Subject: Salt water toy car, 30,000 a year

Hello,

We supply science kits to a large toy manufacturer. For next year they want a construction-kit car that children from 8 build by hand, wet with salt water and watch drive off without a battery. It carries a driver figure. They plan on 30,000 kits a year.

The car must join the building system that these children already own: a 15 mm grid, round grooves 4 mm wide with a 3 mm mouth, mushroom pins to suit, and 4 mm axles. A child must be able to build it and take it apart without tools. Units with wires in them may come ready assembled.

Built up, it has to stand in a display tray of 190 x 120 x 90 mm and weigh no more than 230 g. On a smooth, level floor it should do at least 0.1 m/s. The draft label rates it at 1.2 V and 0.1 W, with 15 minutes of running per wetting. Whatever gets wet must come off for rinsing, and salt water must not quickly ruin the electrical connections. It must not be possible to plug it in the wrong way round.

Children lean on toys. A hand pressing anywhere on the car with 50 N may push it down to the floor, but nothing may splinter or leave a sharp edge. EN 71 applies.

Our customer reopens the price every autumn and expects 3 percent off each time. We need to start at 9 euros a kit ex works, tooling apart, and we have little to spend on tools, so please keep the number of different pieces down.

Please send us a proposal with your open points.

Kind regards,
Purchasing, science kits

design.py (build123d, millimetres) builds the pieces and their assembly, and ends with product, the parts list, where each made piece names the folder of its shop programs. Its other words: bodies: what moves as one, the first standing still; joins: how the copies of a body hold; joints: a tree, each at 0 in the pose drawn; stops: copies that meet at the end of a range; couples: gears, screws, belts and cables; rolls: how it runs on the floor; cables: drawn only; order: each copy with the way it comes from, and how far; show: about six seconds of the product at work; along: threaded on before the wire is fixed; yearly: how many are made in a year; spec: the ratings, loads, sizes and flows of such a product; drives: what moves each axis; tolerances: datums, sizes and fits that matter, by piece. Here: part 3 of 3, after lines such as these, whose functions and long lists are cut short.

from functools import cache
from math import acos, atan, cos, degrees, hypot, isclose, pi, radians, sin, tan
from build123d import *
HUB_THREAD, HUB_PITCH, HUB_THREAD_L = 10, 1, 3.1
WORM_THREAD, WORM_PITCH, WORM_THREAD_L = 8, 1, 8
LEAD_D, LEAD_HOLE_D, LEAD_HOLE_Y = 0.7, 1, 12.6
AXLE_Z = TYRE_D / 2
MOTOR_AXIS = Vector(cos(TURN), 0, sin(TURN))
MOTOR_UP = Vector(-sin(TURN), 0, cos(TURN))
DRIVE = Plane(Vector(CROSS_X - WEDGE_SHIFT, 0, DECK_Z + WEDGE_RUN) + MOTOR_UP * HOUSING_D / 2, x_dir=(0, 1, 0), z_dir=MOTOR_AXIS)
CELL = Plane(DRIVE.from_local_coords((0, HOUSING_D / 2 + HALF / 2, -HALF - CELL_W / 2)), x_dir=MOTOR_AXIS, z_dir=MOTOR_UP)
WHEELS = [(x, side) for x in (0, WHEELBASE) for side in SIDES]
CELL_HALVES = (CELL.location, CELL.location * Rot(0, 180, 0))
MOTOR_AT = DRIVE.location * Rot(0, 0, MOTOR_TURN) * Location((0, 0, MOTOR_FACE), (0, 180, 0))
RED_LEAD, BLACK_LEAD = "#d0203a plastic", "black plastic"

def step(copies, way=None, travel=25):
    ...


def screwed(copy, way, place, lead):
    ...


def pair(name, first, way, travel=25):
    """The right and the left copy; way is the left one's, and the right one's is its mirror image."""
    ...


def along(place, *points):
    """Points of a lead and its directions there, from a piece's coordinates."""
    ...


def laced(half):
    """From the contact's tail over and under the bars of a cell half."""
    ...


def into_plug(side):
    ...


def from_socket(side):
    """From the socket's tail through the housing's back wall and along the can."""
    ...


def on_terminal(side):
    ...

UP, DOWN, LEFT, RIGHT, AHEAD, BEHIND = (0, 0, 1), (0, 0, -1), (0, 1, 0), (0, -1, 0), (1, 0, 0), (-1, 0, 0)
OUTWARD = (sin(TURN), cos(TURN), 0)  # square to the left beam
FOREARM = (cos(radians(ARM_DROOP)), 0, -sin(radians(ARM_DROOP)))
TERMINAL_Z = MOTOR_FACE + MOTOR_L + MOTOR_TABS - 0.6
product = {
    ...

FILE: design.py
    # One rail: the salt water cell, 1.2 V and 0.14 A at most. It feeds the motor alone, with no switch or driver: the car runs while the paper is wet and the plug is in.
    # Blocked, the motor turns under 0.2 W into heat, so there is no fuse.
    # Red lead: upper contact on the magnesium to the plug's left pole. Black lead: lower contact on the carbon to its right pole. Two short leads run from the socket to the motor.
    # Each cell lead is soldered on the outer face of its contact's tail, where lacquer fills the hole over the joint; solder and lacquer are left out
    # The cell's leads hang in loops, so that it can be slid off, unplugged and rinsed.
    "cables": [
        {"d": LEAD_D, "finish": RED_LEAD, "through": [
            *laced(CELL_HALVES[0]),
            *along(CELL.location, ((-13.6, -12.4, 3.4), (-1, -0.4, -0.1)), ((-16.2, -13, 0), (0, 0, -1)), ((-13.5, -13, -5.6), (0.7, 0.1, -1)), ((-5.5, -11, -16), (0.8, 0.2, -1))),
            *along(DRIVE.location, ((-10.5, 0.5, -23.5), (0, 0, 1)), ((-10, 4, -20.5), (0.2, 1, 0)), ((-7, 8.5, -24), (0.6, 0.5, -0.6)), ((-2, 10.5, -26), (1, 0.2, 0)), *into_plug(1))]},
        {"d": LEAD_D, "finish": BLACK_LEAD, "through": [
            *laced(CELL_HALVES[1]),
            *along(DRIVE.location, ((-14.5, 11, -13), (-0.4, -1, -0.5)), ((-14, -1, -14.5), (0, -1, 0.2)), ((-16.5, -4, -13), (-1, 0, 0.3)), ((-19, -1, -12), (0, 1, 0)),
                   ((-18.5, 10.5, -13), (0.2, 1, -0.3)), ((-11, 13.5, -21), (1, 0, -0.6)), ((-4, 12.5, -23.5), (1, -0.2, 0)), *into_plug(-1))]},
        {"d": LEAD_D, "finish": RED_LEAD, "through": [*along(DRIVE.location, *from_socket(1), ((3, 10, TERMINAL_Z), (0.5, -1, 0)), ((7.5, 1, TERMINAL_Z), (0.2, -1, 0))), *on_terminal(1)]},
        {"d": LEAD_D, "finish": BLACK_LEAD, "through": [*along(DRIVE.location, *from_socket(-1), ((-2.5, 10, TERMINAL_Z), (-0.6, -1, 0))), *on_terminal(-1)]},
    ],
    # The spindle is pressed on the bare motor, whose thrust plate lies on an anvil. The motor's leads are soldered before the cover goes on.
    # Nuts are run on loosely, and tightened once their axle or spindle is in
    "order": [
        step("Block 30-1"), *pair("End pin", 1, LEFT), *pair("Wedge", 1, LEFT), step("Block 5-1", RIGHT, 30),
        {"group": "worm", "steps": [step("Worm-1"), screwed("Collet nut-1", MOTOR_AXIS, MOTOR_AT.position, WORM_PITCH)]},
        {"group": "bare motor", "steps": [step(["Motor-1", "Motor shaft-1"]), step("Spindle-1", -MOTOR_AXIS)]},
        {"group": "motor", "steps": [step("Motor housing-1"), step("Socket-1", -MOTOR_AXIS), step("@bare motor", MOTOR_AXIS, 45),
                                     step(["Motor screw-1", "Motor screw-2"], -MOTOR_AXIS, 30), step("Motor cover-1", MOTOR_AXIS), step("@worm", -MOTOR_AXIS)]},
        *pair("Block 15", 1, UP), step("Block 15-5", RIGHT, 50), *pair("Block 15", 3, UP), *pair("Bearing block", 1, DOWN), step("@motor", RIGHT, 50),
        *pair("Spring key", 3, BEHIND, 35), *pair("Spring key", 1, BEHIND), *pair("Spring key", 5, LEFT),
        step("Block 15-6", UP), *pair("Upright plate", 1, UP, 40), step("Spring key-7", AHEAD), step("Block 7.5-1", RIGHT),
        step("Handlebar-1", RIGHT, 40), *pair("Locking disc", 1, LEFT),
        *pair("Block 15", 7, UP, 50), *pair("Wedge", 3, DOWN), *pair("Block 5", 2, DOWN), *pair("Block 15", 9, OUTWARD), *pair("Block 5", 4, UP),
        *pair("Girder", 1, DOWN), step("Wedge-5", UP), step("Wedge-6", OUTWARD), *pair("Bearing block", 3, UP), step("Nose plate-1", UP), step("Block 5-6", UP),
        {"group": "hub", "steps": [step("Flat collet-1"), step("Gear-1", RIGHT), screwed("Hub nut-1", RIGHT, (0, 0, AXLE_Z), HUB_PITCH)]},
        step("@hub", -MOTOR_UP, 40), step("Axle-1", RIGHT, 100), step("Axle-2", RIGHT, 100), *pair("Sleeve", 1, LEFT, 40),
        step(["Right fin-1", "Left fin-1"], BEHIND, 60), *pair("Panel", 1, UP, 40), step("Panel-3", DOWN), step("Panel-4", UP),
        *[entry for k, (_, side) in enumerate(WHEELS, 1) for entry in (
            {"group": f"wheel {k}", "steps": [step(f"Rim-{k}"), step(f"Tyre-{k}", (0, side, 0)), *[screwed("Hub nut-2", RIGHT, (0, 0, AXLE_Z), HUB_PITCH)] * (k == 2)]},
            step(f"@wheel {k}", (0, side, 0)))],
        {"group": "driver", "steps": [step("Hip-1"), step("Right leg-1", RIGHT), step("Left leg-1", LEFT), step("Spine tube-1", UP), step("Torso-1", UP),
                                      *pair("Arm", 1, LEFT), *pair("Hand", 1, FOREARM), step("Head-1", UP), step("Hair connector-1", UP), step("Hair-1", UP)]},
        step("@driver", UP, 50), step("Block 7.5-2", RIGHT, 40),
        {"group": "lid", "steps": [step("Cell half-1"), step("Contact-1", -MOTOR_UP)]},
        {"group": "cell", "steps": [step("Cell half-2"), *[step(copy, MOTOR_UP) for copy in ("Contact-2", "Cathode-1", "Separator-1", "Anode-1", "@lid")]]},
        {"put": ["Plug-1"], "path": [list(-MOTOR_AXIS * 6), list(MOTOR_UP * 15)]},
        {"put": ["@cell"], "path": [[0, -10, 0], list(MOTOR_UP * 10)]},
    ],
    "show": [
        {"move": {"neck": 50, "left shoulder": -50, "left wrist": 90}, "seconds": 1},
        {"move": {"neck": 0, "left shoulder": 0, "left wrist": 0}, "seconds": 1},
        {"move": {"motor": -20000}, "seconds": 4, "steady": True},
    ],
    "spec": {"size": [170, 108, 77], "grams": 185, "volts": 1.2, "watts": 0.1, "run_hours": 0.25, "use": "toy"},
}
